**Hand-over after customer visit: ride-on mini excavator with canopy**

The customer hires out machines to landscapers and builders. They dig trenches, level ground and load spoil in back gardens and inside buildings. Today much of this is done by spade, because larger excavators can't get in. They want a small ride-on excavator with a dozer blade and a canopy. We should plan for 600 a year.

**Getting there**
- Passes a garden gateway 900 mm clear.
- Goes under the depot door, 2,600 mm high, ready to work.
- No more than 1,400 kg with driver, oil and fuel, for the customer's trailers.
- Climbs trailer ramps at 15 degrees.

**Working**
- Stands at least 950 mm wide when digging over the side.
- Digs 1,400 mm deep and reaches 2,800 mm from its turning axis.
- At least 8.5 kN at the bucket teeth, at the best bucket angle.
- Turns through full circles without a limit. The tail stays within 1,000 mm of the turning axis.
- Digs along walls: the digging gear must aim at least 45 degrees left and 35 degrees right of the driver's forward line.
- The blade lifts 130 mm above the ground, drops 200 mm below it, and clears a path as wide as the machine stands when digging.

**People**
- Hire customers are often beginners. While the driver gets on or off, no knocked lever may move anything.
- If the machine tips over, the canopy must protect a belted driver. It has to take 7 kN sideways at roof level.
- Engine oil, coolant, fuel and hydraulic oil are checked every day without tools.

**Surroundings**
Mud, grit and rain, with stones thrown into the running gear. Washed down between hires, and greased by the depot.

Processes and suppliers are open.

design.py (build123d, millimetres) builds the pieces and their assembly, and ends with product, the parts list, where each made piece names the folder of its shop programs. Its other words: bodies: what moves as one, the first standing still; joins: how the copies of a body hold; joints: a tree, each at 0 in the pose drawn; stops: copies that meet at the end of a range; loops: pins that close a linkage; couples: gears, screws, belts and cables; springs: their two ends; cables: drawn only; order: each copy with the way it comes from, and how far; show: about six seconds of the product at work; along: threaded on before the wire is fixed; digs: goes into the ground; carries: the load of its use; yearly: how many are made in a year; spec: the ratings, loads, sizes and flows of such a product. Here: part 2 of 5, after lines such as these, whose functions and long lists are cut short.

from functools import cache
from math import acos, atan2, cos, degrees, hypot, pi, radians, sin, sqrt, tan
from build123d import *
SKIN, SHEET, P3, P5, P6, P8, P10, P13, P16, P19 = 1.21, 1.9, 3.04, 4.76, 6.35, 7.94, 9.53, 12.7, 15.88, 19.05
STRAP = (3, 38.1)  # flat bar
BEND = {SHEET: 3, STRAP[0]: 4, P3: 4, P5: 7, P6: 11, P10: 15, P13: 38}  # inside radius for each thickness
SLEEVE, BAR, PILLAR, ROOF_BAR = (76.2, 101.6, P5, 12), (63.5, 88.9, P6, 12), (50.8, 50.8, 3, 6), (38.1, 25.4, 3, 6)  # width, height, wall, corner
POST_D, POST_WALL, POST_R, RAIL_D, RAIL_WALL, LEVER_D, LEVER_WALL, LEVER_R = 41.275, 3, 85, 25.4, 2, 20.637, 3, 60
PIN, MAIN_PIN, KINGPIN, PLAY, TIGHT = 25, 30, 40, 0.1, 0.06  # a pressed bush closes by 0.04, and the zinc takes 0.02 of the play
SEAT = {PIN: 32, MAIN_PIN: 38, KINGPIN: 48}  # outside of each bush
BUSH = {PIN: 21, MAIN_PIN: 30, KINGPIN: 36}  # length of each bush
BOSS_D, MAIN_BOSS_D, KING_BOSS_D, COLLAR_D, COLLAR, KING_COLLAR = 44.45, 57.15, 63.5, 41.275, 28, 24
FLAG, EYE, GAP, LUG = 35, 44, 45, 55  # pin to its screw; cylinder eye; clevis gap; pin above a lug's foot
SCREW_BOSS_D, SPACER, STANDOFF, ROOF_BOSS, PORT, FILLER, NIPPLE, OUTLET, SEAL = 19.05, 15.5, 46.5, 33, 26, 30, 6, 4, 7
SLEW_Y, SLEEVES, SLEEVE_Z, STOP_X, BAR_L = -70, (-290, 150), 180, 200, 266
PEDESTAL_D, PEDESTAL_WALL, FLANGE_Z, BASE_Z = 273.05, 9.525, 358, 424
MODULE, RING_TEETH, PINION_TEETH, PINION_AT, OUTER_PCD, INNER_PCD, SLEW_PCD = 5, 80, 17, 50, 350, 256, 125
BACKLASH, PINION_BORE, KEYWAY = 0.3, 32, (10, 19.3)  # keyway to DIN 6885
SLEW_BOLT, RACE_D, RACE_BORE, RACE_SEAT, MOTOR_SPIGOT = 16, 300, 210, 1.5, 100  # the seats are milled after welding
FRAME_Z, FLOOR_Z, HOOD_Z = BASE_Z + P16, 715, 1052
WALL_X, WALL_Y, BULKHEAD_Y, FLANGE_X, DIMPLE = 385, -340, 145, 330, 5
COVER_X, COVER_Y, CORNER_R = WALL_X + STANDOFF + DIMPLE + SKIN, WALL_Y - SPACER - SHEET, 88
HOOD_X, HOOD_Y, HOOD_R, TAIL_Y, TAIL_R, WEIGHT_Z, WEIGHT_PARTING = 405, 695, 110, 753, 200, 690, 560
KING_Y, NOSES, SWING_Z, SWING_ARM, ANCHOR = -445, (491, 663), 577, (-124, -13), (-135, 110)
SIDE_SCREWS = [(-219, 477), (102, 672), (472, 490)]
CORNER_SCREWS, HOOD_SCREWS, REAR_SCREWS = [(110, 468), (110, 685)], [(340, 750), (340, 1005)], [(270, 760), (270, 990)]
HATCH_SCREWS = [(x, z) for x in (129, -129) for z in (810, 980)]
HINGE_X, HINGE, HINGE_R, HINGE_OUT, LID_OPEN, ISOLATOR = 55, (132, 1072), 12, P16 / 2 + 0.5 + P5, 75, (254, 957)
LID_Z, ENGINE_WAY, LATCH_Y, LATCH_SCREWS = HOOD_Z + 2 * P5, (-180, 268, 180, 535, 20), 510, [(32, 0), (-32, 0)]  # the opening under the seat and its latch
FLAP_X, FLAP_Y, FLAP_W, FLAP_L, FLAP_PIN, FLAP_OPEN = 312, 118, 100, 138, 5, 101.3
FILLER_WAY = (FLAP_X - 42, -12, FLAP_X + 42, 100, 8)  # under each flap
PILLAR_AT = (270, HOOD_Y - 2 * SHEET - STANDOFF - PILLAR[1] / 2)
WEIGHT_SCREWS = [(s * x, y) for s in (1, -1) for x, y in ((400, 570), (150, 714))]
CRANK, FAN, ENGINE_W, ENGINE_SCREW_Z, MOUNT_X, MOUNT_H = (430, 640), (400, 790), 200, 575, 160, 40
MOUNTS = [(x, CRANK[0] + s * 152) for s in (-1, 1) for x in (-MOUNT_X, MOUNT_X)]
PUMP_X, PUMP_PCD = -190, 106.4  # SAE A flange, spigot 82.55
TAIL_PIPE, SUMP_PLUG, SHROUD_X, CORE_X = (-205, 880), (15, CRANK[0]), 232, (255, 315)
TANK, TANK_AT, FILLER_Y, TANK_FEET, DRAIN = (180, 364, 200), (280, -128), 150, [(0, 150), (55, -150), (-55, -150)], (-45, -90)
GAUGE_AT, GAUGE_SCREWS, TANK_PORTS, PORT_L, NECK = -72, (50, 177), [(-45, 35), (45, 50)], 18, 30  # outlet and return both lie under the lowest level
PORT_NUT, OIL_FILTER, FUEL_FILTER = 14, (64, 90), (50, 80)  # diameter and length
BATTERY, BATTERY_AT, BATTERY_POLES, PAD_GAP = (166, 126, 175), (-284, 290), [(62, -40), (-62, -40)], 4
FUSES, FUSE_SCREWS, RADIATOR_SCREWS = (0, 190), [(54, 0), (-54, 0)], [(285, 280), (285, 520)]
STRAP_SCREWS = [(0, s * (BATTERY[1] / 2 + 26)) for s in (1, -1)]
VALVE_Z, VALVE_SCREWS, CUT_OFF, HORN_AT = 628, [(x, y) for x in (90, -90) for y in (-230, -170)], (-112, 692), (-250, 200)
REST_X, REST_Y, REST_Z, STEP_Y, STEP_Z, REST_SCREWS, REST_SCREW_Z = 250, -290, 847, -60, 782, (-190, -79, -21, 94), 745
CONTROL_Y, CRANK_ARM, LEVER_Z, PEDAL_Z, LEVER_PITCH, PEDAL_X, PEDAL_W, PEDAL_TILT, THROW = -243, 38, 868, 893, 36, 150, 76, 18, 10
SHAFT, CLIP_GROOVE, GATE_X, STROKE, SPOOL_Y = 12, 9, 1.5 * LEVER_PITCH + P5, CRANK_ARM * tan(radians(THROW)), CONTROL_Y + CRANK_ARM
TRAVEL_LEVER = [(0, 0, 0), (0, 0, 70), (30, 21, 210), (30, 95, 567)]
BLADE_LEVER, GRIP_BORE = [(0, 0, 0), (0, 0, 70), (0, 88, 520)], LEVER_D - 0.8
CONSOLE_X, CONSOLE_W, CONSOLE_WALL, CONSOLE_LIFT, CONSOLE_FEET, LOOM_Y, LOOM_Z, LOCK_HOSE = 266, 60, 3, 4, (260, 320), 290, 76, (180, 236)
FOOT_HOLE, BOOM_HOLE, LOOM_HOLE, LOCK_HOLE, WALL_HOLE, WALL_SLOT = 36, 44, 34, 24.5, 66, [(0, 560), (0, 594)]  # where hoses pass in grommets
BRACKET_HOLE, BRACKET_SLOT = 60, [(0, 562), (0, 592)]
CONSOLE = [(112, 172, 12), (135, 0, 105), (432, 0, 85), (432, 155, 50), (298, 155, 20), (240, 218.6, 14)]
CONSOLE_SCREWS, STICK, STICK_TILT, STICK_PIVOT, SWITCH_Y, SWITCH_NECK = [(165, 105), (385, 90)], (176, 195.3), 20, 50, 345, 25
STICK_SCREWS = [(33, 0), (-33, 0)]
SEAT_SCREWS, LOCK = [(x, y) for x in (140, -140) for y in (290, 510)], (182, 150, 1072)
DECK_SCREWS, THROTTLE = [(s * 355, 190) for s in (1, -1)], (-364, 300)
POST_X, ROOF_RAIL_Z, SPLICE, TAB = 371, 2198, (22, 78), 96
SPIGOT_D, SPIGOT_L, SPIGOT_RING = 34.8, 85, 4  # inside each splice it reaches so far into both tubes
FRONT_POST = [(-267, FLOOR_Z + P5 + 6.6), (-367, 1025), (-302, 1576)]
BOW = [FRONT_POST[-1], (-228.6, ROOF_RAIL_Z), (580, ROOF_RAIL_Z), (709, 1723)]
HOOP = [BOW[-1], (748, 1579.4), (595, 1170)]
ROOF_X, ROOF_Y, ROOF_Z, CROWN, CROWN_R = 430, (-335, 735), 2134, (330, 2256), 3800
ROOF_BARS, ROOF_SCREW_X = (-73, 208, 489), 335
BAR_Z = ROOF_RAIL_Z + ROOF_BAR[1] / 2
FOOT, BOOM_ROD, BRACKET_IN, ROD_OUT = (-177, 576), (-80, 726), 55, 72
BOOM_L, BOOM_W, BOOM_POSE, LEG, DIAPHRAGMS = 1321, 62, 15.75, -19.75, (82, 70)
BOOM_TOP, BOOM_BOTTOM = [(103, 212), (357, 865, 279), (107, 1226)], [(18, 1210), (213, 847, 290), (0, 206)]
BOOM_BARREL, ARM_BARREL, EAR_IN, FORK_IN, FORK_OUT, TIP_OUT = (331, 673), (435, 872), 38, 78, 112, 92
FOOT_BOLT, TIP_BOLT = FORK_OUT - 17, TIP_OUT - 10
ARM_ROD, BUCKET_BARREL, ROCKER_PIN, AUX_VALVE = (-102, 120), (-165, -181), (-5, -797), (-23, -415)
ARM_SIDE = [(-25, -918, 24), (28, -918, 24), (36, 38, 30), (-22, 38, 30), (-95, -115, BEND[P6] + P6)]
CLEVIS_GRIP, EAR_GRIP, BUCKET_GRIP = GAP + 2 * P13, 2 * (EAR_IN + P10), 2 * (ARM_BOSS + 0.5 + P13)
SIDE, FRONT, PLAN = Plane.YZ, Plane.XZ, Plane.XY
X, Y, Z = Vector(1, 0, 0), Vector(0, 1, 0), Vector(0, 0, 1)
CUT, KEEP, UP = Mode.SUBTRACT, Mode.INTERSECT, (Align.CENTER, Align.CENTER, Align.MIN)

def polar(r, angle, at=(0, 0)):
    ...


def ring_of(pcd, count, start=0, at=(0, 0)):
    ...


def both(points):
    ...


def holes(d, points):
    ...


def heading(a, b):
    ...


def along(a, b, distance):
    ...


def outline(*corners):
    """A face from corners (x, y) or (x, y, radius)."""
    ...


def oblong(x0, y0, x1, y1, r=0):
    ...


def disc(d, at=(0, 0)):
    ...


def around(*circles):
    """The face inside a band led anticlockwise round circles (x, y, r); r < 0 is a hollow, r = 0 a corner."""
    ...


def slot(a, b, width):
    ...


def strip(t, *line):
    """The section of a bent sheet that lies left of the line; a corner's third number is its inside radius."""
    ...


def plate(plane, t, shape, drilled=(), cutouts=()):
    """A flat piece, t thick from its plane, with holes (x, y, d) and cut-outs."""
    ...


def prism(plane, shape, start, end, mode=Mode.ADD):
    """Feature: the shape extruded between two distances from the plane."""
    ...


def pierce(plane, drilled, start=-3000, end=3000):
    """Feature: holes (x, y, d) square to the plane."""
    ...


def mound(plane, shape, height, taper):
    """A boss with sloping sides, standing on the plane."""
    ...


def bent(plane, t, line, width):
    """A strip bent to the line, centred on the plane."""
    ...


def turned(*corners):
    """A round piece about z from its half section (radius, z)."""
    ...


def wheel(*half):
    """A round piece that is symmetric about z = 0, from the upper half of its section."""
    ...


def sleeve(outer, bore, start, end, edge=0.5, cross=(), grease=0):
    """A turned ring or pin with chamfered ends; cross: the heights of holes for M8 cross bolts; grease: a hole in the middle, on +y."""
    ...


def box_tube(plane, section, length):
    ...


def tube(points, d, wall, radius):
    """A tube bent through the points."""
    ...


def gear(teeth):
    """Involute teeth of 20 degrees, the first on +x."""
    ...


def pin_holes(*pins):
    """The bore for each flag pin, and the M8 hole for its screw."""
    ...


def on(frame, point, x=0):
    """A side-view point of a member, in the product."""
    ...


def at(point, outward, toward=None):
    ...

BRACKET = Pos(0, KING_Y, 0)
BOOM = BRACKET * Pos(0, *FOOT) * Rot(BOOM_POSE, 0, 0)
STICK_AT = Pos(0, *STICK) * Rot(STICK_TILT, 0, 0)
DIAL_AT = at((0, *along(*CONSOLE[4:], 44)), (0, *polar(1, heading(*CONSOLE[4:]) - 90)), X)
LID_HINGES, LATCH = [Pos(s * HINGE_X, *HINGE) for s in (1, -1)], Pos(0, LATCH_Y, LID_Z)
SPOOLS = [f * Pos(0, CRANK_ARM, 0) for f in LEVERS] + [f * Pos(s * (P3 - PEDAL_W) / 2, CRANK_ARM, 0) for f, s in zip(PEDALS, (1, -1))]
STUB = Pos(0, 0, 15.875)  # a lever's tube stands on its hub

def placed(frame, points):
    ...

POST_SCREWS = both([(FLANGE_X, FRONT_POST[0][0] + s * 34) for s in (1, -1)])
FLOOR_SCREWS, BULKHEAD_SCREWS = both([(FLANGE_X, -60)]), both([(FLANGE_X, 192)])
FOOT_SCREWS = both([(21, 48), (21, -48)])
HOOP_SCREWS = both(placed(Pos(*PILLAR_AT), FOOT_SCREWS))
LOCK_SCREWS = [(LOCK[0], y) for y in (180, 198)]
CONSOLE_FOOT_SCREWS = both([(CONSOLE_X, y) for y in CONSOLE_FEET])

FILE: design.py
def make_frame_rib():  # carries the boom's moment across the slewing bearing
    y, top = WALL_Y + P13, FRAME_Z + 75
    return plate(SIDE, P13, outline((y, FRAME_Z), (130, FRAME_Z), (130, FRAME_Z + 15), (0, top), (-213, top, 30), (y + 40, 690), (y, 690)))

def make_nose():
    y = WALL_Y - KING_Y
    return plate(PLAN.offset(-P16 / 2), P16, around((0, 0, 46), (68, y, 0), (-68, y, 0)), [(0, 0, KING_BOSS_D + 0.2)])


def make_nose_boss():
    return sleeve(KING_BOSS_D, SEAT[KINGPIN], -BUSH[KINGPIN] / 2, BUSH[KINGPIN] / 2)


def make_anchor_post():
    return box_tube(PLAN.rotated((0, 0, 90)), BAR, SWING_Z + 50 - FRAME_Z)


def make_anchor_rib():  # laps the post's side, and braces it onto the slewing bearing
    post, toe, top = ANCHOR[1] + LUG, SLEW_Y + 30, SWING_Z + CLEVIS_GRIP / 2
    return plate(SIDE, P10, outline((toe, FRAME_Z), (post + 45, FRAME_Z), (post + 45, top), (post, top), (toe, FRAME_Z + 15)))


def make_pillar():
    return box_tube(PLAN.offset(FRAME_Z), PILLAR, HOOD_Z - P10 - FRAME_Z)


def make_hoop_foot(screw_hole=11, t=P8):
    return plate(PLAN, t, oblong(-37, -64, 37, 64, 8), holes(screw_hole, FOOT_SCREWS))


def counterweight_body():
    parting, wall, rib = WEIGHT_PARTING, 54, 24

    def plan(inset):
        return outline((inset - COVER_X, 400), (COVER_X - inset, 400), *[(s * (COVER_X - inset), TAIL_Y - inset, TAIL_R - inset) for s in (1, -1)])

    with BuildPart() as weight:
        add(mound(PLAN.offset(parting), plan(0), WEIGHT_Z - parting, 2))
        for k in range(5):
            add(mound(Plane((0, 0, parting - k * rib), -X, -Z), plan(4 + 3 * k), rib if k < 4 else parting - 4 * rib - FRAME_Z, 2))
        add([mound(Plane((0, 0, parting), s * X, s * Z), plan(wall + 5), 140, -1.5) for s in (1, -1)], mode=CUT)
        prism(SIDE, outline((300, 400), (528, 400), (520, parting), (597, 703), (300, 703)), -500, 500, CUT)
    return weight.part


def make_counterweight():
    with BuildPart() as weight:
        add(counterweight_body())
        add([Pos(*p, FRAME_Z) * turned((0, 0), (6, 0), (6, 30), (5.1, 30), (5.1, 36), (0, 39)) for p in WEIGHT_SCREWS], mode=CUT)
    return weight.part


# ---------------------------------------------------------------- power unit

def make_slew_motor():  # four-hole flange with 100 spigot, ISO 3019-2
    with BuildPart() as motor:
        prism(PLAN, disc(MOTOR_SPIGOT - PLAY), BASE_Z + 1, FRAME_Z)
        prism(PLAN, outline(*[(*p, 14) for p in ring_of(176, 4)]), FRAME_Z, FRAME_Z + 14)
        prism(PLAN, disc(84), FRAME_Z, 510)
        prism(PLAN, disc(106), 510, 560)  # springs shut this brake whenever the upper frame is not being slewed
        prism(PLAN, disc(98), 560, 640)
        pierce(PLAN, holes(11, ring_of(SLEW_PCD, 4)))
        pierce(PLAN, [(0, 0, 40)], BASE_Z, 500)
        pierce(PLAN, [(0, 0, 50)], 480, 500)
    return motor.part


def make_slew_shaft():
    r, key = PINION_BORE / 2 - 0.04, KEYWAY[0] / 2 - 0.04
    with BuildPart() as shaft:
        add(turned((5, 377), (r, 377), (r, 417), (19.97, 417), (19.97, 480.1), (24.9, 480.1), (24.9, 499.9), (0, 499.9), (0, 405), (5, 405)))
        prism(PLAN, oblong(r - 5, -key, KEYWAY[1] - 0.3, key), 379, 415)  # key 10 x 8, DIN 6885
    return shaft.part


def make_pinion():
    return plate(PLAN.offset(376), 41, gear(PINION_TEETH), [(0, 0, PINION_BORE)], [oblong(0, -KEYWAY[0] / 2, KEYWAY[1], KEYWAY[0] / 2)])


def make_pinion_washer():
    return plate(PLAN, 3, disc(40), [(0, 0, 10.5)])


def make_engine():
    y, z = CRANK
    with BuildPart() as engine:
        prism(PLAN, oblong(-120, y - ENGINE_W / 2, 150, y + ENGINE_W / 2, 10), 550, 850)  # block
        prism(PLAN, oblong(-95, y - 70, 125, y + 70, 25), 465, 550)  # sump
        prism(PLAN, oblong(-115, y - 80, 145, y + 80, 15), 850, 930)  # head
        prism(SIDE, oblong(y - 50, 900, y + 50, 985, 25), -105, 135)  # rocker cover
        prism(SIDE, disc(270, CRANK), PUMP_X + 30, -120)  # flywheel housing
        prism(SIDE, disc(190, CRANK), PUMP_X, -120)
        prism(SIDE, disc(80, (y + 130, 700)), -140, 30)  # starter
        prism(SIDE, disc(110, (y + 125, 860)), 50, 160)  # alternator
        prism(SIDE, disc(110, (y - 120, 900)), -90, 120)  # air cleaner
        prism(SIDE, disc(60, FAN), 150, 225)  # fan
        prism(SIDE, outline(*[polar(r, 60 * k + a, FAN) for k in range(6) for r, a in ((28, 0), (135, 5), (135, 40))]), 205, 225)
        prism(FRONT, disc(130, (-240, 880)), -y - 120, 120 - y)  # silencer
        prism(SIDE, disc(36, (y, 880)), -240, -100)
        add(plate(FRONT.offset(-HOOD_Y - 20), HOOD_Y - y - 90, disc(30, TAIL_PIPE), [(*TAIL_PIPE, 27)]))  # blows out to the rear, over the counterweight
        prism(PLAN, outline(*ring_of(22, 6, 0, SUMP_PLUG)), 456, 465)  # drain plug
        prism(PLAN, disc(36, (60, y)), 980, 1002)  # oil filler
        pierce(SIDE, [(*CRANK, 82.6)], PUMP_X, PUMP_X + 10)
        pierce(SIDE, holes(10, ring_of(PUMP_PCD, 2, 0, CRANK)), PUMP_X, PUMP_X + 24)
        for s in (1, -1):
            pierce(FRONT.offset(-y - s * ENGINE_W / 2), holes(10, both([(60, ENGINE_SCREW_Z)])), -24, 24)
    return engine.part


def make_pump():
    with BuildPart() as pump:
        prism(SIDE, disc(82.55), 0, 6)
        prism(SIDE, around((-PUMP_PCD / 2, 0, 13), (0, 0, 50), (PUMP_PCD / 2, 0, 13), (0, 0, 50)), -14, 0)
        prism(SIDE, oblong(-38, -55, 38, 55, 16), -160, 0)
        pierce(SIDE, holes(11, ring_of(PUMP_PCD, 2)))
    return pump.part


def make_engine_foot():
    x, y, z, top = MOUNT_X + 22, ENGINE_W / 2, FRAME_Z + MOUNT_H, ENGINE_SCREW_Z + 20
    half = [(x, z), (x, z + 40), (125, z + 40, 20), (85, top)]  # passes under the flywheel housing
    with BuildPart() as foot:
        add(bent(SIDE, P6, [(y, top), (y, z), (y + 76, z)], 2 * x))
        prism(FRONT, outline(*half, *[(-a, *rest) for a, *rest in half[::-1]]), -300, 0, KEEP)
        pierce(FRONT, holes(11, both([(60, ENGINE_SCREW_Z)])))
        pierce(PLAN, [(x, b - CRANK[0], 11) for x, b in MOUNTS[2:]])
    return foot.part

def make_engine_mount():
    return turned((5, 0), (25, 0), (22, MOUNT_H / 2), (25, MOUNT_H), (5, MOUNT_H), (5, MOUNT_H + 20), (0, MOUNT_H + 20), (0, 16), (5, 16))


def make_radiator():
    inner, outer = CORE_X
    with BuildPart() as radiator:
        prism(SIDE, oblong(250, 480, 550, 945, 12), SHROUD_X, inner)  # the shroud covers the core, and two thirds of the fan's depth
        prism(SIDE, oblong(253, 483, 547, 942, 9), SHROUD_X + 3, inner, CUT)
        prism(SIDE, disc(296, FAN), SHROUD_X - 60, SHROUD_X)
        prism(SIDE, disc(288, FAN), SHROUD_X - 60, inner, CUT)
        prism(SIDE, oblong(240, 630, 560, FAN[1] + 50), SHROUD_X - 60, SHROUD_X - 20, CUT)  # above, it runs on as a guard
        prism(SIDE, oblong(245, FRAME_Z, 555, 985, 12), inner, outer)
        add(plate(SIDE.offset(outer), HOOD_X - outer - 5, oblong(245, 620, 515, 940, 12), cutouts=[oblong(248, 623, 512, 937, 9)]))  # duct from the vents
        prism(Plane((inner + 22, 330, 965), z_dir=Z - X), disc(44), 0, 55)  # the filler leans toward the opening under the seat
        pierce(PLAN, holes(10, RADIATOR_SCREWS), FRAME_Z, FRAME_Z + 20)
    return radiator.part


def make_battery():
    w, d, h = BATTERY
    with BuildPart() as battery:
        Box(w, d, h, align=UP)
        fillet(battery.edges(), 5)
        for p in BATTERY_POLES:
            prism(PLAN, disc(17, p), h, h + 18)
    return battery.part


def make_main_fuse():
    with BuildPart() as fuse:
        prism(PLAN, oblong(-14, -14, 14, 14, 3), 2, 34)
        pierce(PLAN, [(0, 0, 17)], 0, 19)
    return fuse.part


def make_fuse_box():
    with BuildPart() as box:
        prism(PLAN, oblong(-44, -20, 44, 20, 4), 0, 42)
        add(plate(PLAN, 6, slot(*FUSE_SCREWS, 18), holes(6.6, FUSE_SCREWS)))
    return box.part


def make_signal_horn():
    with BuildPart() as horn:
        add(plate(PLAN, 3, oblong(-12, -15, 12, 12), [(0, 0, 9)]))
        prism(FRONT, oblong(-12, 0, 12, 55), 12, 15)
        prism(FRONT, disc(70, (0, 55)), 15, 42)
    return horn.part


def make_battery_pad():
    return plate(PLAN.offset(BATTERY[2] + PAD_GAP - 6), 6, oblong(-15, -50, 15, 50))  # squeezed by a third


def make_battery_tray():
    x = BATTERY[0] / 2 + 0.3
    return bent(FRONT, P3, [(x, 25), (x, 0), (-x, 0), (-x, 25)], BATTERY[1] - 20)


HAT = [(s * (BATTERY[1] / 2 + y), z * (BATTERY[2] + P3 + PAD_GAP)) for s, y, z in ((-1, 42, 0), (-1, 0, 0), (-1, 0, 1), (1, 0, 1), (1, 0, 0), (1, 42, 0))]


def make_battery_strap():
    with BuildPart() as strap:
        add(bent(SIDE, STRAP[0], HAT, STRAP[1]))
        pierce(PLAN, holes(9, STRAP_SCREWS))
    return strap.part


def tank_outline(bottom):
    """The inside of the lid."""
    x, top = TANK[1] / 2 - P3, TANK[2] - P3
    return outline((-x, bottom), (x, bottom), (x, top, BEND[P3]), (-x, top, BEND[P3]))


def make_tank_body():
    w, length, h = TANK
    with BuildPart() as body:
        add(bent(FRONT, P3, [(-w / 2, h), (-w / 2, 0), (w / 2, 0)], length))
        prism(SIDE, tank_outline(0), -w, w, KEEP)
        pierce(PLAN, [(*DRAIN, 13)])
    return body.part


def make_tank_side():
    return plate(SIDE.offset(TANK[0] / 2 - P3), P3, tank_outline(P3))


def make_baffle():
    """Leads the returning oil to the front of the tank and back, so that it sheds its air."""
    return plate(SIDE.offset(-P3 / 2), P3, oblong(70 - TANK[1] / 2, P3, TANK[1] / 2 - P3 - 1, TANK[2] - 30))


def make_tank_lid(side=1, gauge=(), ports=TANK_PORTS):
    w, length, h = TANK
    with BuildPart() as lid:
        add(bent(SIDE, P3, [(length / 2, 0), (length / 2, h), (-length / 2, h), (-length / 2, 0)], w))
        pierce(PLAN, [(side * (FLAP_X - TANK_AT[0]), FILLER_Y, FILLER)])
        pierce(FRONT, [(GAUGE_AT, z, 13) for z in gauge], 0, length)
        pierce(FRONT, holes(PORT + 1, ports), -length, 0)
    return lid.part


def make_tank_port():  # M26 x 1.5, for a hose fitting to DIN 3852
    return sleeve(38.1, PORT, 0, PORT_L)


def port_fitting(*body):
    """Screws into a tank port by its hexagon; body: the half section of what it carries."""
    with BuildPart() as fitting:
        add(turned(*body))
        prism(PLAN, outline(*ring_of(41.5, 6)), 0, PORT_NUT)
        prism(PLAN, disc(PORT), -PORT_NUT, 0)
    return fitting.part


def make_strainer():
    """Draws from the middle of the tank, where a slope does not lower the level."""
    reach = -TANK[1] / 2 - PORT_L - 40
    return port_fitting((0, reach), (11.5, reach), (11.5, 0), (0, 0))


def make_filter(d, length):
    return port_fitting((0, PORT_NUT), (d / 2, PORT_NUT, 4), (d / 2, length, 8), (0, length))


def make_gauge_boss():
    return sleeve(25.4, 12, 0, SPACER)


def make_gauge_bolt():
    return turned((2.5, -30), (6, -30), (6, 0), (9, 0), (9, 4), (0, 4), (0, -4), (2.5, -4))


def make_filler_neck():
    with BuildPart() as neck:
        add(sleeve(38.1, FILLER - 1.5, 0, NECK))
        pierce(PLAN, [(0, 0, FILLER)], NECK - 20, NECK)
    return neck.part


def make_filler_cap():
    with BuildPart() as cap:
        add(turned((0, -200), (2.5, -200), (2.5, -15), (15, -15), (15, 0), (20, 0), (20, 6), (0, 6)))
        prism(PLAN, outline(*[(*polar(25 - 5 * (k % 2), 22.5 * k), 3) for k in range(16)]), 6, 24)  # fluted for the fingers
    return cap.part


def make_sight_gauge():
    low, high = GAUGE_SCREWS
    with BuildPart() as gauge:
        prism(FRONT, oblong(GAUGE_AT - 15, low - 12, GAUGE_AT + 15, high + 12, 8), 0, 12)
        prism(FRONT, slot((GAUGE_AT, low + 22), (GAUGE_AT, high - 22), 12), 10, 12, CUT)
        pierce(FRONT, [(GAUGE_AT, z, 12.5) for z in GAUGE_SCREWS])
    return gauge.part


def make_main_valve():
    y = SPOOL_Y
    with BuildPart() as valve:
        prism(PLAN, oblong(-160, y - 38, 160, y + 48, 6), VALVE_Z, FLOOR_Z)
        prism(FRONT, disc(30, CUT_OFF), -y - 78, -y)  # the inlet's cut-off: without pilot oil from the lock valve, no spool gets oil
        pierce(PLAN, holes(8, VALVE_SCREWS), FLOOR_Z - 20, FLOOR_Z)
        for spool in SPOOLS:
            pierce(PLAN, [(spool.position.X, y, 10)], 660, FLOOR_Z)
            pierce(PLAN, [(spool.position.X, y, 18)], 660 - STROKE, 680 + STROKE)
    return valve.part


def make_spool(top):
    with BuildPart() as spool:
        prism(PLAN, disc(17.95), 660 - top, 680 - top)
        prism(PLAN, disc(9.95), 680 - top, -29)
        prism(SIDE, oblong(-7, -29, 7, 8), -9, 9)  # clevis and pin
        prism(SIDE, oblong(-8, -21, 8, 9), -4.5, 4.5, CUT)
        prism(SIDE, disc(8), -9, 9)
    return spool.part


# ---------------------------------------------------------------- floor, hood and covers

def spool_holes():
    return [disc(26, *placed(spool, [(0, 0)])) for spool in SPOOLS]


def make_floor():
    x, y, r = COVER_X + 2, COVER_Y - 2, CORNER_R + 2
    windows = [oblong(*FILLER_WAY), oblong(20, -140, 215, 120, 25)]  # with the step off, the second lays the valve's ports and the slewing gear open
    shape = outline((-x, y, r), (x, y, r), (x, BULKHEAD_Y - 3, 10), (-x, BULKHEAD_Y - 3, 10))
    return plate(PLAN.offset(FLOOR_Z), P5, shape, holes(11, POST_SCREWS + FLOOR_SCREWS) + holes(9, VALVE_SCREWS), windows + [w.mirror(SIDE) for w in windows] + spool_holes())


def make_filler_flap():
    return plate(PLAN.offset(-FLAP_PIN), P3, oblong(-FLAP_W / 2, -FLAP_L, FLAP_W / 2, -7, 6), [(0, 28 - FLAP_L, 28)])


def make_flap_hinge():
    with BuildPart() as hinge:
        prism(SIDE, disc(2 * FLAP_PIN), -40, 40)
        prism(PLAN, oblong(-40, 0, 40, 20), -FLAP_PIN, 3 - FLAP_PIN)
        prism(SIDE, disc(2 * FLAP_PIN + 4), -20, 20, CUT)
        prism(SIDE, disc(FLAP_PIN), -40, 40)
    return hinge.part


def make_flap_leaf():
    with BuildPart() as leaf:
        prism(SIDE, disc(2 * FLAP_PIN - 0.6), -19.8, 19.8)
        prism(PLAN, oblong(-19.8, -26, 19.8, 0), P3 - FLAP_PIN, P3 + 3 - FLAP_PIN)
        pierce(SIDE, [(0, 0, FLAP_PIN + PLAY)])
    return leaf.part


def make_floor_rail():
    z = FLOOR_Z + P5
    return plate(SIDE, P8, oblong(REST_Y + 15, z, BULKHEAD_Y - 25, z + 42), [(y, REST_SCREW_Z, 8) for y in REST_SCREWS])


REST = [(STEP_Y, STEP_Z), (-92, STEP_Z), (-160, REST_Z), (REST_Y, REST_Z), (REST_Y, FLOOR_Z + P5)]


def make_footrest():
    with BuildPart() as rest:
        add(bent(SIDE, P3, REST, 2 * (REST_X - P3)))
        for window in spool_holes():
            prism(PLAN, window, 800, 900, CUT)
    return rest.part


def make_footrest_cheek():
    r = BEND[P3]
    shape = outline(REST[0], (*REST[1], r), (*REST[2], r + P3), (*REST[3], r + P3), REST[4], (STEP_Y, FLOOR_Z + P5))
    return plate(SIDE, P3, shape, [(y, REST_SCREW_Z, 9) for y in REST_SCREWS[:2]])


def make_step():
    z = FLOOR_Z + P5
    with BuildPart() as step:
        prism(FRONT, strip(P3, (REST_X, z), (REST_X, STEP_Z), (-REST_X, STEP_Z), (-REST_X, z)), 3 - BULKHEAD_Y, -STEP_Y - 1)
        pierce(SIDE, [(y, REST_SCREW_Z, 9) for y in REST_SCREWS[2:]])
    return step.part


def make_step_rib():
    return plate(SIDE.offset(-P5 / 2), P5, oblong(STEP_Y + 6, FLOOR_Z + P5, BULKHEAD_Y - 8, STEP_Z - P3))


def make_bulkhead():
    with BuildPart() as wall:
        add(bent(SIDE, P6, [(215, HOOD_Z), (BULKHEAD_Y, HOOD_Z), (BULKHEAD_Y, FLOOR_Z), (215, FLOOR_Z)], 2 * WALL_X))
        prism(FRONT, oblong(-112, 820, 112, 970, 15), -200, 0, CUT)
        pierce(FRONT, holes(6, HATCH_SCREWS + both(HOOD_SCREWS)) + [(*ISOLATOR, 24.5)])
        pierce(PLAN, holes(11, BULKHEAD_SCREWS) + holes(6, placed(Pos(*FUSES), FUSE_SCREWS)) + [(*HORN_AT, 8)], 700, 800)
        pierce(PLAN, holes(6, DECK_SCREWS + LOCK_SCREWS), 1000, 1100)
    return wall.part


def make_hatch():
    return plate(FRONT.offset(-BULKHEAD_Y), SHEET, oblong(-146, 795, 146, 995, 16), holes(6.6, HATCH_SCREWS))


def make_hinge_lug():
    face = BULKHEAD_Y - HINGE[0]
    return plate(SIDE.offset(-P16 / 2), P16, around((0, 0, HINGE_R), (3, -62, 0), (face, -62, 0), (face, -22, 0)), [(0, 0, SHAFT)])


def make_hinge_ear():
    """Its heel meets the deck's front edge when the seat has tipped past its balance."""
    face, lid = BULKHEAD_Y - HINGE[0], LID_Z - HINGE[1]
    heel = polar(20, -LID_OPEN - 90, polar(face, -LID_OPEN))
    root = polar((lid - heel[1]) / cos(radians(LID_OPEN)), 90 - LID_OPEN, heel)
    return plate(SIDE, P5, around((0, 0, HINGE_R), (*heel, 0), (*root, 0), (75, lid, 0), (75, lid + 4, 0)), [(0, 0, SHAFT)])


def make_seat_lid():  # tips forward with the seat for the daily checks
    half = [(160, BULKHEAD_Y + 5, 10), (160, 255, 8), (196, 255, 10), (196, 570, 20)]
    shape = outline(*half, *[(-x, y, r) for x, y, r in half[::-1]])
    return plate(PLAN, P5, shape, holes(9, SEAT_SCREWS) + holes(8, placed(LATCH, LATCH_SCREWS)), [slot((0, LATCH_Y - 20), (0, LATCH_Y + 30), 24)])


def make_latch():
    with BuildPart() as latch:
        add(plate(PLAN, 6, oblong(-45, -36, 45, 46, 10), holes(9, LATCH_SCREWS)))
        prism(PLAN, disc(30), 6, 14)
        pierce(PLAN, [(0, 0, 16)])
        pierce(PLAN, [(0, 0, 22)], 4, 10)
    return latch.part


def make_latch_handle():  # its cam hooks under the deck
    under = HOOD_Z - LID_Z
    with BuildPart() as handle:
        prism(PLAN, slot((0, 0), (0, 29), 22), under - 8, under)
        prism(PLAN, disc(16 - PLAY), under, 22)
        prism(PLAN, disc(22 - PLAY), 4.05, 9.95)
        prism(PLAN, slot((0, -28), (0, 28), 18), 22, 34)
    return handle.part


def make_isolator():
    with BuildPart() as switch:
        add(turned((0, -45), (12, -45), (12, 0), (25, 0), (25, 10), (20, 16), (0, 16)))
        prism(PLAN, outline(*[(*polar(21 - 4 * (k % 2), 22.5 * k), 2) for k in range(16)]), 16, 24)  # fluted knob
    return switch.part


def make_hood_deck():
    x, y = HOOD_X + SKIN, BULKHEAD_Y
    shape = outline((-x, y, 8), (x, y, 8), (x, HOOD_Y, HOOD_R), (-x, HOOD_Y, HOOD_R))
    screws = holes(11, HOOP_SCREWS) + holes(6.6, DECK_SCREWS + LOCK_SCREWS + CONSOLE_FOOT_SCREWS)
    return plate(PLAN, P5, shape, screws + holes(LOOM_HOLE, both([(CONSOLE_X, LOOM_Y)])) + [(*THROTTLE, 24.5), (*LOCK_HOSE, LOCK_HOLE)], [oblong(*ENGINE_WAY)])


def make_grommet(hole, sheet):
    r, lip = hole / 2, 2
    return turned((r - lip, -lip), (r + lip, -lip), (r + lip, 0), (r, 0), (r, sheet), (r + lip, sheet), (r + lip, sheet + lip), (r - lip, sheet + lip))


def make_hood_corner(side=1):
    y = BULKHEAD_Y - SHEET
    line = [(side * 322, y), (side * HOOD_X, y), (side * HOOD_X, y + 30)]
    with BuildPart() as corner:
        prism(PLAN, strip(SHEET, *line[::side]), FLOOR_Z + P5 + 1, HOOD_Z - 1)
        pierce(FRONT, holes(6.6, both(HOOD_SCREWS)))
    return corner.part


def make_hood_tail(side=1):
    line = [(side * HOOD_X, HOOD_Y - HOOD_R - 20), (side * HOOD_X, HOOD_Y, HOOD_R - SHEET), (side * 245, HOOD_Y)]
    with BuildPart() as tail:
        prism(PLAN, strip(SHEET, *line[::side]), WEIGHT_Z + 2, HOOD_Z - 1)
        pierce(FRONT, holes(9, both(REAR_SCREWS)))
    return tail.part


def make_hood_back():  # with the cooling air's way out
    slots = [slot((-160, 770 + 17.5 * k), (200, 770 + 17.5 * k), 10) for k in range(13)]
    return plate(FRONT.offset(SHEET - HOOD_Y), SHEET, oblong(-292, WEIGHT_Z + 2, 292, HOOD_Z - 1, 5), holes(9, both(REAR_SCREWS)) + [(*TAIL_PIPE, 50)], slots)


def panel(punch, shape, windows, side):
    """A pressed cover: the skin over its punch, trimmed to shape."""
    with BuildPart() as cover:
        add(Pos(SKIN, 0, 0) * punch)
        add(punch, mode=CUT)
        prism(SIDE, shape, -20, 60, KEEP)
        for window in windows:
            prism(SIDE, window, -20, 60, CUT)
    return cover.part if side > 0 else cover.part.mirror(SIDE)


HOOD_SIDE = [(BULKHEAD_Y + 4, HOOD_Z - 1), (BULKHEAD_Y + 4, 702), (366, 557, 20), (512, 561, 15), (HOOD_Y - HOOD_R, 696), (HOOD_Y - HOOD_R, HOOD_Z - 1)]
VENTS = [[(245, 822), (508, 905), (500, 855), (236, 742)], [(256, 712), (492, 776), (476, 670), (360, 658)]]
RECESS, RECESS_X = [(207, 712), (355, 628), (492, 640), (536, 965), (226, 842)], 23
SKIRT = [(COVER_Y + CORNER_R + 8, FLOOR_Z - 1), (COVER_Y + CORNER_R + 8, FRAME_Z + 1), (518, FRAME_Z + 1), (514, 557, 10), (364, 553, 20), (124, FLOOR_Z - 1, 20)]


def hood_side_punch():
    with BuildPart() as punch:
        prism(SIDE, oblong(100, 440, 640, 1110), -40, 0)
        add(mound(SIDE, outline((150, 470), (579, 470), (579, 1062), (180, 992)), 14, 49))
        add(mound(SIDE.offset(14), outline((170, 490), (561, 490), (561, 1022), (200, 945, 45)), 17, 49))
        add(mound(Plane((RECESS_X + 8, 0, 0), Y, -X), outline(*[(y, -z) for y, z in RECESS]), 8, 49), mode=CUT)
        add(mound(SIDE.offset(RECESS_X), outline((228, 718), (505, 794), (511, 840)), 5, 49))  # the louvre between the vents
    return punch.part


def make_hood_side(side=1):
    return panel(hood_side_punch(), outline(*HOOD_SIDE), [outline(*[(*p, 5) for p in vent]) for vent in VENTS], side)


def make_vent_grille():  # keeps fingers off fan, radiator and silencer
    slots = [slot((250 + 12 * k, 705 - 6 * min(k, 8)), (250 + 12 * k, 832 + 4 * k), 8) for k in range(20)]
    return plate(SIDE, P3, outline(*[(*p, 8) for p in RECESS]), cutouts=slots)


def skirt_punch():
    with BuildPart() as punch:
        prism(SIDE, oblong(-310, 400, 570, 760), -40, 0)
        add(mound(SIDE, outline((-246, 622), (-163, 494), (318, 493), (66, 682)), 10, 52).split(Plane((16, -190, 540), z_dir=(1, 0.024, 0.022)), Keep.BOTTOM))  # low enough for the gateway
        add(mound(Plane(Vector(), Y, -X), outline((418, -505), (448, -450), (508, -450), (508, -548)), 2, 50), mode=CUT)
        for y, z in SIDE_SCREWS:
            add(mound(Plane((10, 0, 0), Y, -X), disc(68, (y, -z)), 10 + DIMPLE, 52), mode=CUT)
    return punch.part


def make_skirt(side=1):
    return panel(skirt_punch(), outline(*SKIRT), [disc(9, p) for p in SIDE_SCREWS], side)


def make_corner_cover(side=1):
    line = [(side * 80, COVER_Y), (side * COVER_X, COVER_Y, CORNER_R - SHEET), (side * COVER_X, COVER_Y + CORNER_R + 7)]
    with BuildPart() as cover:
        prism(PLAN, strip(SHEET, *line[::side]), FRAME_Z + 1, FLOOR_Z - 1)
        pierce(FRONT, holes(9, both(CORNER_SCREWS)))
        prism(FRONT, oblong(-180, 506, 90, 630, 4), 300, 400, CUT)  # room for the swing cylinder
        prism(FRONT, oblong(182, 487, 228, 630, 8), 300, 400, CUT)  # oil level window
    return cover.part


# ---------------------------------------------------------------- controls and seat

def make_lever_gate():
    front, rear = REST_Y + 2, CONTROL_Y + 24
    with BuildPart() as gate:
        prism(PLAN, strip(P5, (-GATE_X, rear), (-GATE_X, front), (GATE_X, front), (GATE_X, rear)), REST_Z, LEVER_Z + 15)
        pierce(SIDE, [(CONTROL_Y, LEVER_Z, SHAFT)])
    return gate.part


def make_control_shaft(half):
    r = (SHAFT - PLAY) / 2
    end = [(r, half + 0.1), (CLIP_GROOVE / 2, half + 0.1), (CLIP_GROOVE / 2, half + 1.25), (r, half + 1.25), (r, half + 3.5), (r - 0.5, half + 4), (0, half + 4)]
    return wheel(*end[::-1])


def make_e_clip():
    return plate(PLAN, 1.1, disc(18.5), [(0, 0, CLIP_GROOVE)], [outline((0, 0), (12, -9), (12, 9))])


def make_lever_hub():
    return sleeve(2 * STUB.position.Z, SHAFT, 0.2 - LEVER_PITCH / 2, LEVER_PITCH / 2 - 0.2)


def make_lever_fork():
    shape = outline((0, -12), (CRANK_ARM + 10, -12, 4), (CRANK_ARM + 10, 12, 4), (0, 12))
    return plate(SIDE.offset(-P8 / 2), P8, shape, [(0, 0, 2 * STUB.position.Z)], [slot((CRANK_ARM - 3, 0), (70, 0), 8.2)])


def lever_path(side):
    return [(side * x, y, z) for x, y, z in TRAVEL_LEVER] if side else BLADE_LEVER


def make_lever(side):
    return tube(lever_path(side), LEVER_D, LEVER_WALL, LEVER_R)

def make_grip():
    shape = outline((-15, -35), (15, -35), (15, 12, 22), (64, 18, 7), (64, 38, 7), (-15, 38, 14))
    with BuildPart() as grip:
        add([mound(Plane(Vector(), X, -Y), shape, 14.5, 3), mound(Plane(Vector(), X, -Y), shape, 14.5, 3).mirror(FRONT)])
        fillet(grip.faces().filter_by(Axis.Y).edges(), 4)
        pierce(PLAN, [(0, 0, GRIP_BORE)], -35, 0)
    return grip.part


def make_knob():
    return turned((GRIP_BORE / 2, -40), (13, -40), (18, 42, 16), (0, 42), (0, 0), (GRIP_BORE / 2, 0))


def make_pedal_stand():
    z = REST_Z - PEDAL_Z
    shape = outline((-28, z), (22, z), (22, z + 16), (14, 14, 12), (-14, 14, 12), (-14, z + 32), (-28, z + 16))
    return plate(SIDE, P5, shape, [(0, 0, SHAFT), (0, LEVER_Z - PEDAL_Z, SHAFT + 1)])  # the lever shaft goes in through the lower hole


def make_pedal():
    x = PEDAL_W / 2
    with BuildPart() as pedal:
        prism(FRONT, strip(P3, (x, -20), (x, 36), (-x, 36), (-x, -20)), -48, 85)
        prism(SIDE, outline((-85, 40), (-85, 14), (-16, -15, 10), (48, -4, 4), (48, 40)), -50, 50, KEEP)
        for k in range(6):  # tread
            prism(PLAN, slot((-16, 30 - 20 * k), (16, 30 - 20 * k), 7), 30, 40, CUT)
        pierce(SIDE, [(0, 0, SHAFT)])
        prism(SIDE, slot(polar(CRANK_ARM - 3, PEDAL_TILT), polar(70, PEDAL_TILT), 8.2), -50, 50, CUT)
    return pedal.part


def console_body(inset):
    with BuildSketch() as shape:
        add(outline(*CONSOLE))
        if inset:
            offset(amount=-inset)
    with BuildPart() as body:
        add(mound(SIDE, shape.sketch, CONSOLE_W - inset, 1))
        fillet(body.faces().sort_by(Axis.X)[-1].edges(), 9 - inset)
        add(mound(SIDE.offset(CONSOLE_W - inset), outline((140, 108), (168, 48), (235, 16), (345, 16), (405, 52), (414, 108), (270, 98), (231, 146)), 4, 65))
    return body.part


def console_well(y, z):
    """The well, open to the outside, in which a screw reaches across to the other half."""
    return mound(SIDE.offset(CONSOLE_W + 5), disc(14, (y, z)), -2 * CONSOLE_W + 11, 1)


def make_console_half(side=1):
    with BuildPart() as half:
        add(console_body(0))
        add(console_body(CONSOLE_WALL), mode=CUT)
        for y, z in CONSOLE_SCREWS:
            if side > 0:
                add(mound(SIDE.offset(CONSOLE_W + 2), disc(9, (y, z)), -15, 1))
                add(mound(SIDE.offset(CONSOLE_W - 14), disc(3.5, (y, z)), 15, 0.6), mode=CUT)
            else:
                add(mound(SIDE.offset(CONSOLE_W + 2), disc(20, (y, z)), -2 * CONSOLE_W + 11, 1))
                add(console_well(y, z), mode=CUT)
                pierce(SIDE, [(y, z, 4.6)])
        pierce(Plane(STICK_AT), [(0, 0, 57)], -8, 5)
        pierce(PLAN, [(0, y, 18.4) for y in CONSOLE_FEET] + [(0, LOOM_Y, LOOM_HOLE)], -1, 6)
        prism(PLAN, outline(*ring_of(SWITCH_NECK, 6, 30, (0, SWITCH_Y))), 140, 160, CUT)
        prism(Plane(DIAL_AT), outline(*ring_of(SWITCH_NECK, 6, 30)), -10, 5, CUT)
    return half.part if side > 0 else half.part.mirror(SIDE)


def make_console_bracket():
    front, rear = (tuple(on(STICK_AT, (y, -11 - P6)))[1:] for y in (-48, 52))
    with BuildPart() as bracket:
        add(bent(SIDE, P6, [front, rear, (rear[0], CONSOLE_LIFT), (CONSOLE_FEET[1] + 15, CONSOLE_LIFT)], 100))
        pierce(Plane(STICK_AT), [(0, 0, 46), *holes(6.6, STICK_SCREWS)], -25, 0)
        pierce(FRONT, [(0, LOOM_Z, 40)], -rear[0] - 10, -rear[0] + 5)
        pierce(PLAN, [(0, y, 6) for y in CONSOLE_FEET] + [(0, LOOM_Y, LOOM_HOLE)], 0, 15)
    return bracket.part


def make_console_spacer():  # takes the screw's force past the plastic
    return plate(PLAN, CONSOLE_LIFT, disc(18), [(0, 0, 6.4)])


def make_joystick():
    folds = [p for k in range(8) for p in ((58 - 3.6 * k, 5 + 10 * k), (51 - 3.6 * k, 10 + 10 * k))]
    with BuildPart() as stick:
        add(turned((0, -85), (22.5, -85), (22.5, -11), (40, -11), (40, -5), (28, -5), (28, 2), (54, 2), *folds, (22, 84), (19, 84), (9.5, STICK_PIVOT + 7), (9.5, STICK_PIVOT), (0, STICK_PIVOT)))
        with Locations((0, 0, STICK_PIVOT)):
            Sphere(12.05, mode=CUT)
        pierce(PLAN, holes(6, STICK_SCREWS), -12, -4)
    return stick.part


def make_joystick_handle():
    grip = [(96, 0, 19, 19), (128, -9, 15, 16), (172, -31, 16, 19), (218, -57, 21, 28), (238, -65, 15, 20)]  # z, y, half width, half depth
    with BuildPart() as handle:
        for z, y, a, b in grip:
            with BuildSketch(Plane((0, y, z))):
                Ellipse(a, b)
        loft()
        prism(PLAN, disc(10), STICK_PIVOT, 96)
        with Locations((0, 0, STICK_PIVOT)):
            Sphere(12)
    return handle.part


def make_switch():
    with BuildPart() as switch:
        prism(PLAN, disc(30), -40, -CONSOLE_WALL - 0.3)
        prism(PLAN, outline(*ring_of(SWITCH_NECK - 0.3, 6, 30)), -10, 0)
        add(turned((0, 0), (16, 0), (15, 4), (0, 4)))
        prism(SIDE, oblong(-9, 2, 9, 18, 3), -1.5, 1.5)
    return switch.part


def make_dial():
    with BuildPart() as dial:
        prism(PLAN, disc(30), -20, -CONSOLE_WALL - 0.3)
        prism(PLAN, outline(*ring_of(SWITCH_NECK - 0.3, 6, 30)), -10, 0)
        add(turned((0, 0), (23, 0), (22, 9), (19, 9), (19, 7), (0, 7)))
    return dial.part


def make_throttle():
    with BuildPart() as throttle:
        add(turned((0, -45), (12, -45), (12, 0), (18, 0), (16, 8), (5, 12), (5, 230), (0, 230)))
        prism(PLAN, outline(*[(*polar(27 - 7 * (k % 2), 30 * k), 4) for k in range(12)]), 230, 260)
    return throttle.part


def make_lock_valve():
    z = HOOD_Z + P5 - LOCK[2]
    with BuildPart() as valve:
        prism(SIDE, outline((-13, z), (58, z), (58, z + 10), (15, z + 10), (15, 24, 4), (-13, 24, 4)), -17, 17)
        pierce(SIDE, [(0, 0, 14)])
        pierce(SIDE, [(0, 0, 20)], -6, 6)
        pierce(PLAN, [(0, y - LOCK[1], 6.6) for _, y in LOCK_SCREWS])
    return valve.part


def make_lock_lever():
    x, (y, z) = CONSOLE_X - LOCK[0], polar(210, 125)
    with BuildPart() as lever:
        add(tube([(-17, 0, 0), (x, 0, 0), (x, y, z)], 13.95, 0, 16))
        prism(SIDE, disc(19.9), -5.9, 5.9)
        add(at((x, y, z), (0, y, z)) * turned((0, -70), (11, -70), (12.5, 14, 11), (0, 14)))
    return lever.part


def make_seat():
    half = [(165, 0, 20), (165, 110, 60), (222, 200, 70), (150, 490, 60)]
    back = Plane((0, 492, 165), X, (0, -cos(radians(10)), sin(radians(10))))
    dish = lambda depth: back.location * plate(FRONT.offset(-600), 700, disc(2 * (700 + depth), (0, 700)))
    seam = [(56, 90), (58, 220), (76, 300), (110, 362)]
    with BuildPart() as rest:
        prism(back, outline(*half, (0, 505, 900), *[(-x, y, r) for x, y, r in half[::-1]]), -90, 30)
        add(dish(78), mode=KEEP)
        add(dish(24), mode=CUT)
        fillet(rest.faces().sort_by(SortBy.AREA)[-2:].edges(), 18)
        for a, b in zip(seam, seam[1:]):
            add([plate(back.offset(-60), 90, slot((s * a[0], a[1]), (s * b[0], b[1]), 9)) & dish(30) for s in (1, -1)], mode=CUT)
        add(mound(back.offset(-26), outline((-100, 5, 15), (100, 5, 15), (100, 96, 30), (-100, 96, 30)), 20, 20))  # lumbar pad
    with BuildPart() as seat:
        prism(PLAN, oblong(-195, 125, 195, 560, 55), 80, 160)  # sinks 40 on its suspension, clear of the lock valve
        fillet(seat.faces().filter_by(Axis.Z).edges(), 26)
        prism(PLAN, oblong(-156, 135, 156, 550, 30), 50, 100)
        add(Pos(0, 330, 1045) * Rot(90, 0, 0) * Solid.make_cylinder(900, 600, Plane((0, 0, -300))), mode=CUT)
        add(rest.part)
        for s in (1, -1):
            prism(PLAN, oblong(s * 140 - 16, 190, s * 140 + 16, 560), P5, 55)  # rails
            prism(SIDE.offset(s * 180), around((530, 195, 52), (470, 90, 10), (560, 90, 10)), -20, 20)  # recliner
            prism(SIDE.offset(s * 180), disc(64, (530, 195)), -26, 26)
        prism(SIDE, slot((495, 145), (425, 205), 22), -198, -150)  # belt, its guide and tongue
        prism(SIDE, slot((400, 190), (442, 238), 26), -204, -144)
        prism(SIDE, slot((415, 218), (375, 254), 8), -188, -160)
        prism(SIDE, slot((465, 150), (425, 205), 26), 160, 196)  # buckle
        prism(FRONT, disc(20, (0, 85)), -140, -110)  # weight knob
        prism(FRONT, outline(*[(*polar(33 - 7 * (k % 2), 22.5 * k, (0, 85)), 4) for k in range(16)]), -118, -96)
        pierce(PLAN, holes(8, SEAT_SCREWS), P5, P5 + 20)
    return seat.part


# ---------------------------------------------------------------- canopy

def upright(points, x=0):
    return [(x, *p) for p in points]


POST_PATH = upright([*FRONT_POST[:2], along(FRONT_POST[2], FRONT_POST[1], SPIGOT_RING)])
HOOP_SIDE = [along(*HOOP[:2], SPIGOT_RING), *HOOP[1:]]
HOOP_PATH = upright(HOOP_SIDE, POST_X) + upright(HOOP_SIDE[::-1], -POST_X)


def make_front_post():
    return tube(POST_PATH, POST_D, POST_WALL, POST_R)


def make_post_foot():
    y = FRONT_POST[0][0]
    socket = slot((POST_X, y + 0.5), (POST_X, y - 3.5), POST_D + 0.2)
    return plate(PLAN, P13, oblong(FLANGE_X - 20, y - 50, POST_X + 34, y + 50, 12), holes(11, POST_SCREWS[:2]), [socket])


def make_bow():
    return tube(upright(BOW), POST_D, POST_WALL, POST_R)


def make_hoop():
    return tube(HOOP_PATH, POST_D, POST_WALL, POST_R)


def make_cross_rail():
    half = POST_X - POST_D / 2
    return plate(SIDE.offset(-half), 2 * half, disc(RAIL_D), [(0, 0, RAIL_D - 2 * RAIL_WALL)])


def make_splice(length=200):
    """Stands on edge against the tube; its two bolts lie below the joint."""
    r = POST_D / 2
    return plate(SIDE, P10, outline((r, -100), (r + 38, -100, 12), (r + 38, length - 100, 12), (r, length - 100)), [(r + 21, -z, 11) for z in SPLICE])


def make_spigot():
    """Carries the post's full bending strength across the splice; its ring shows between the tubes."""
    r, ring = SPIGOT_D / 2, SPIGOT_RING / 2
    return wheel((0, ring + SPIGOT_L), (r - 2, ring + SPIGOT_L), (r, ring + SPIGOT_L - 2), (r, ring), (POST_D / 2, ring))


def make_hoop_leg():
    y, z = HOOP[-1]
    foot = HOOD_Z + P5 + P8
    shape = around((PILLAR_AT[1] - 32, foot, 0), (PILLAR_AT[1] + 32, foot, 0), (y + 32, z - 10, 0), (y - 32, z - 10, 0), (y - 75, z - 72, -60))
    return plate(SIDE.offset(-P13 / 2), P13, shape, [(y, z, POST_D)])


ROOF_SEATS = [(s * ROOF_SCREW_X, y, BAR_Z + (ROOF_BOSS if k else SPACER)) for k, y in enumerate(ROOF_BARS) for s in (1, -1)]


def make_roof_bar():  # notched to the bows
    half = POST_X - 14
    with BuildPart() as bar:
        add(box_tube(SIDE.offset(-half), ROOF_BAR, 2 * half))
        pierce(FRONT, holes(POST_D, both([(POST_X, 0)])))
    return bar.part


def roof_body(inset):
    """The roof's outside, or with inset its inside: two shelves, a raised middle and two ribs."""
    def drafted(shape, z, taper):
        with BuildSketch() as plan:
            add(shape)
            if inset:
                offset(amount=-inset / cos(radians(taper)))
        return mound(PLAN.offset(z), plan.sketch, 2290 - z, taper)

    def layer(rise):
        front, rear = ROOF_Y
        with BuildPart() as shell:
            add(drafted(outline((-ROOF_X, front, 130), (ROOF_X, front, 130), (ROOF_X, rear, 80), (-ROOF_X, rear, 80)), ROOF_Z - 10, 20))
            prism(SIDE, disc(2 * (CROWN_R + rise - inset), (CROWN[0], CROWN[1] - CROWN_R)), -500, 500, KEEP)
            fillet(shell.faces().sort_by(SortBy.AREA)[-2].edges(), 12 - inset)
        return shell.part

    rib = [(100, -450), (560, -450), (560, -270), (325, -135), (275, 850), (10, 850)]
    with BuildPart() as body:
        add(layer(0))
        add(layer(10) & drafted(oblong(-210, -450, 210, 850), 2195, 40))
        add([layer(24) & drafted(outline(*[(s * x, y) for x, y in rib[::s]]), 2195, 40) for s in (1, -1)])
        add([Pos(x, y, z + SHEET - inset) * Solid.make_cone(15 + inset / 2, 35 + inset / 2, 14) for x, y, z in ROOF_SEATS], mode=CUT)
    return body.part


def make_roof():
    with BuildPart() as roof:
        add(roof_body(0))
        add(roof_body(SHEET), mode=CUT)
        prism(SIDE, outline((-400, 2000), (-400, 2172), (-196, 2148), (-168, 2187), (490, 2192), (592, ROOF_Z), (800, ROOF_Z), (800, 2000)), -500, 500, CUT)
        prism(PLAN, outline((-480, -400), (480, -400), (175, -310), (-175, -310)), 2000, 2300, CUT)
        pierce(PLAN, [(x, y, 9) for x, y, _ in ROOF_SEATS])
    return roof.part


# ---------------------------------------------------------------- swing bracket and boom

BRACKET_BACK = -49
KING_LUGS = [z + s * (BUSH[KINGPIN] / 2 + 0.5 + P19 / 2) for z in NOSES for s in (-1, 1)]
BRACKET_LOW, BRACKET_HIGH = KING_LUGS[0] - P19 / 2, KING_LUGS[-1] + P19 / 2
KING_COLLARS = [BRACKET * Pos(0, 0, z) * Rot(turn, 0, 90) for z, turn in ((BRACKET_HIGH, 0), (BRACKET_LOW, 180))]


def make_bracket_side():
    shape = around((*FOOT, 40), (-92, BRACKET_LOW - 16, 0), (BRACKET_BACK, BRACKET_LOW - 16, 0), (BRACKET_BACK, 690, 0), (*BOOM_ROD, 31))
    return plate(SIDE, P13, shape, [(*FOOT, MAIN_BOSS_D + 0.2), (*BOOM_ROD, BOSS_D + 0.2)])


def make_bracket_back():
    return plate(FRONT.offset(-BRACKET_BACK), P13, oblong(-BRACKET_IN, BRACKET_LOW, BRACKET_IN, BRACKET_HIGH), cutouts=[slot(*BRACKET_SLOT, BRACKET_HOLE)])


def make_bracket_boss():
    return sleeve(MAIN_BOSS_D, SEAT[MAIN_PIN], -32, 0)


def make_rod_boss():
    return sleeve(BOSS_D, MAIN_PIN, BRACKET_IN, ROD_OUT)


def make_king_lug():
    return plate(PLAN.offset(-P19 / 2), P19, around((0, 0, 41), (-BRACKET_IN + 4, BRACKET_BACK, 0), (BRACKET_IN - 4, BRACKET_BACK, 0)), [(0, 0, KINGPIN)])


def make_king_collar():
    return sleeve(KING_BOSS_D, KINGPIN, 0, KING_COLLAR, cross=[KING_COLLAR / 2])


def make_swing_arm():
    x = -BRACKET_IN - P13
    shape = around((*SWING_ARM, 29), (x, -125, 0), (x, BRACKET_BACK, 0), (x - 8, -30, 0))
    return plate(PLAN, P13, shape, [(*SWING_ARM, PIN), (*polar(FLAG, -60, SWING_ARM), 8)])


HOSE_X, HOSE_EXITS = 26, [at((0, *along(BOOM_TOP[2], BOOM_TOP[1], d)), (0, *polar(1, heading(BOOM_TOP[2], BOOM_TOP[1]) + 90)), X) for d in (190, 125)]
BOOM_FOOT = BOOM * Pos(0, 59.5, 232) * Rot(-20, 0, 0)


def boom_outline():
    top = [BOOM_TOP[0], (*BOOM_TOP[1][:2], BOOM_TOP[1][2] + P6), BOOM_TOP[2]]
    return outline(*top, *BOOM_BOTTOM)


def make_boom_side():
    return plate(SIDE, P5, boom_outline())


def make_boom_top():
    with BuildPart() as top:
        add(bent(SIDE, P6, BOOM_TOP, 2 * (BOOM_W - P5)))
        for opening in HOSE_EXITS:  # three hoses each
            pierce(Plane(opening), [(-HOSE_X, 0, BOOM_HOLE)], -10, 10)
    return top.part


def make_boom_bottom():
    return bent(SIDE, P6, BOOM_BOTTOM, 2 * (BOOM_W - P5))


def make_boom_end(depth):
    return plate(PLAN, P6, oblong(P5 - BOOM_W, -depth / 2, BOOM_W - P5, depth / 2), holes(FOOT_HOLE, both([(HOSE_X, 0)])))


FORK_LINE = [(BOOM_W, 290), (BOOM_W, 215), (90, 128), (90, -40)]


def make_foot_fork(side=1):
    with BuildPart() as fork:
        prism(FRONT, strip(P10, *FORK_LINE), -30, 75)
        prism(SIDE, around((0, 0, 24), (30, 112, 0), (30, 262, 0), (-75, 283, 0), (-75, 112, 0)), 0, 200, KEEP)
        pierce(SIDE, [(0, 0, KING_BOSS_D)])
    return fork.part if side > 0 else fork.part.mirror(SIDE)


def make_foot_web():
    half = [(34, 272, 15), (67, 272), (67, 215, 30), (95, 128, 30), (95, 95), (72, 95), (34, 200, 25)]
    return plate(FRONT.offset(75), P6, outline((0, 310, 25), *half, *[(-x, *rest) for x, *rest in half[::-1]]))


def make_foot_boss():
    return sleeve(KING_BOSS_D, MAIN_PIN, FORK_IN, FORK_OUT, cross=[FOOT_BOLT])


def make_tip_fork():
    return plate(SIDE, P10, around((0, BOOM_L, 39), (57, 1137, 0), (162, 1147, 0)), [(0, BOOM_L, MAIN_BOSS_D + 0.2), (100, 1171, 17)])


def make_tip_boss():
    return sleeve(MAIN_BOSS_D, MAIN_PIN, BOOM_W, TIP_OUT, cross=[TIP_BOLT])


def make_tip_rib():
    return plate(SIDE, P6, outline((-20, BOOM_L - 12), (64, 1187), (88, 1202), (20, BOOM_L + 12)), [(0, BOOM_L, MAIN_BOSS_D)])


def make_boom_ear():
    shape = around((250, 640, 0), (*BOOM_BARREL, 30), (358, 785, 68), (*ARM_BARREL, 32), (385, 950, -50), (270, 985, 0))
    return plate(SIDE, P10, shape, pin_holes(BOOM_BARREL, ARM_BARREL) + holes(15, [(420, 824), (366, 716)]), [boom_outline(), slot((376, 797), (360, 759), 48)])


# ---------------------------------------------------------------- arm, linkage and bucket

ARM_BACK = [along(ARM_SIDE[1], ARM_SIDE[2], d) for d in (38, 915)]
ARM_FRONT = [along(ARM_SIDE[3], ARM_SIDE[4], 30), ARM_SIDE[4][:2], along(ARM_SIDE[0], ARM_SIDE[4], 38)]
CHEEK_WEB = Pos(0, -165, -15) * Rot(-8, 0, 0)
AUX_SCREWS = [(AUX_VALVE[0], AUX_VALVE[1] + s * 19) for s in (1, -1)]
THUMB_PIN = (71, -766)
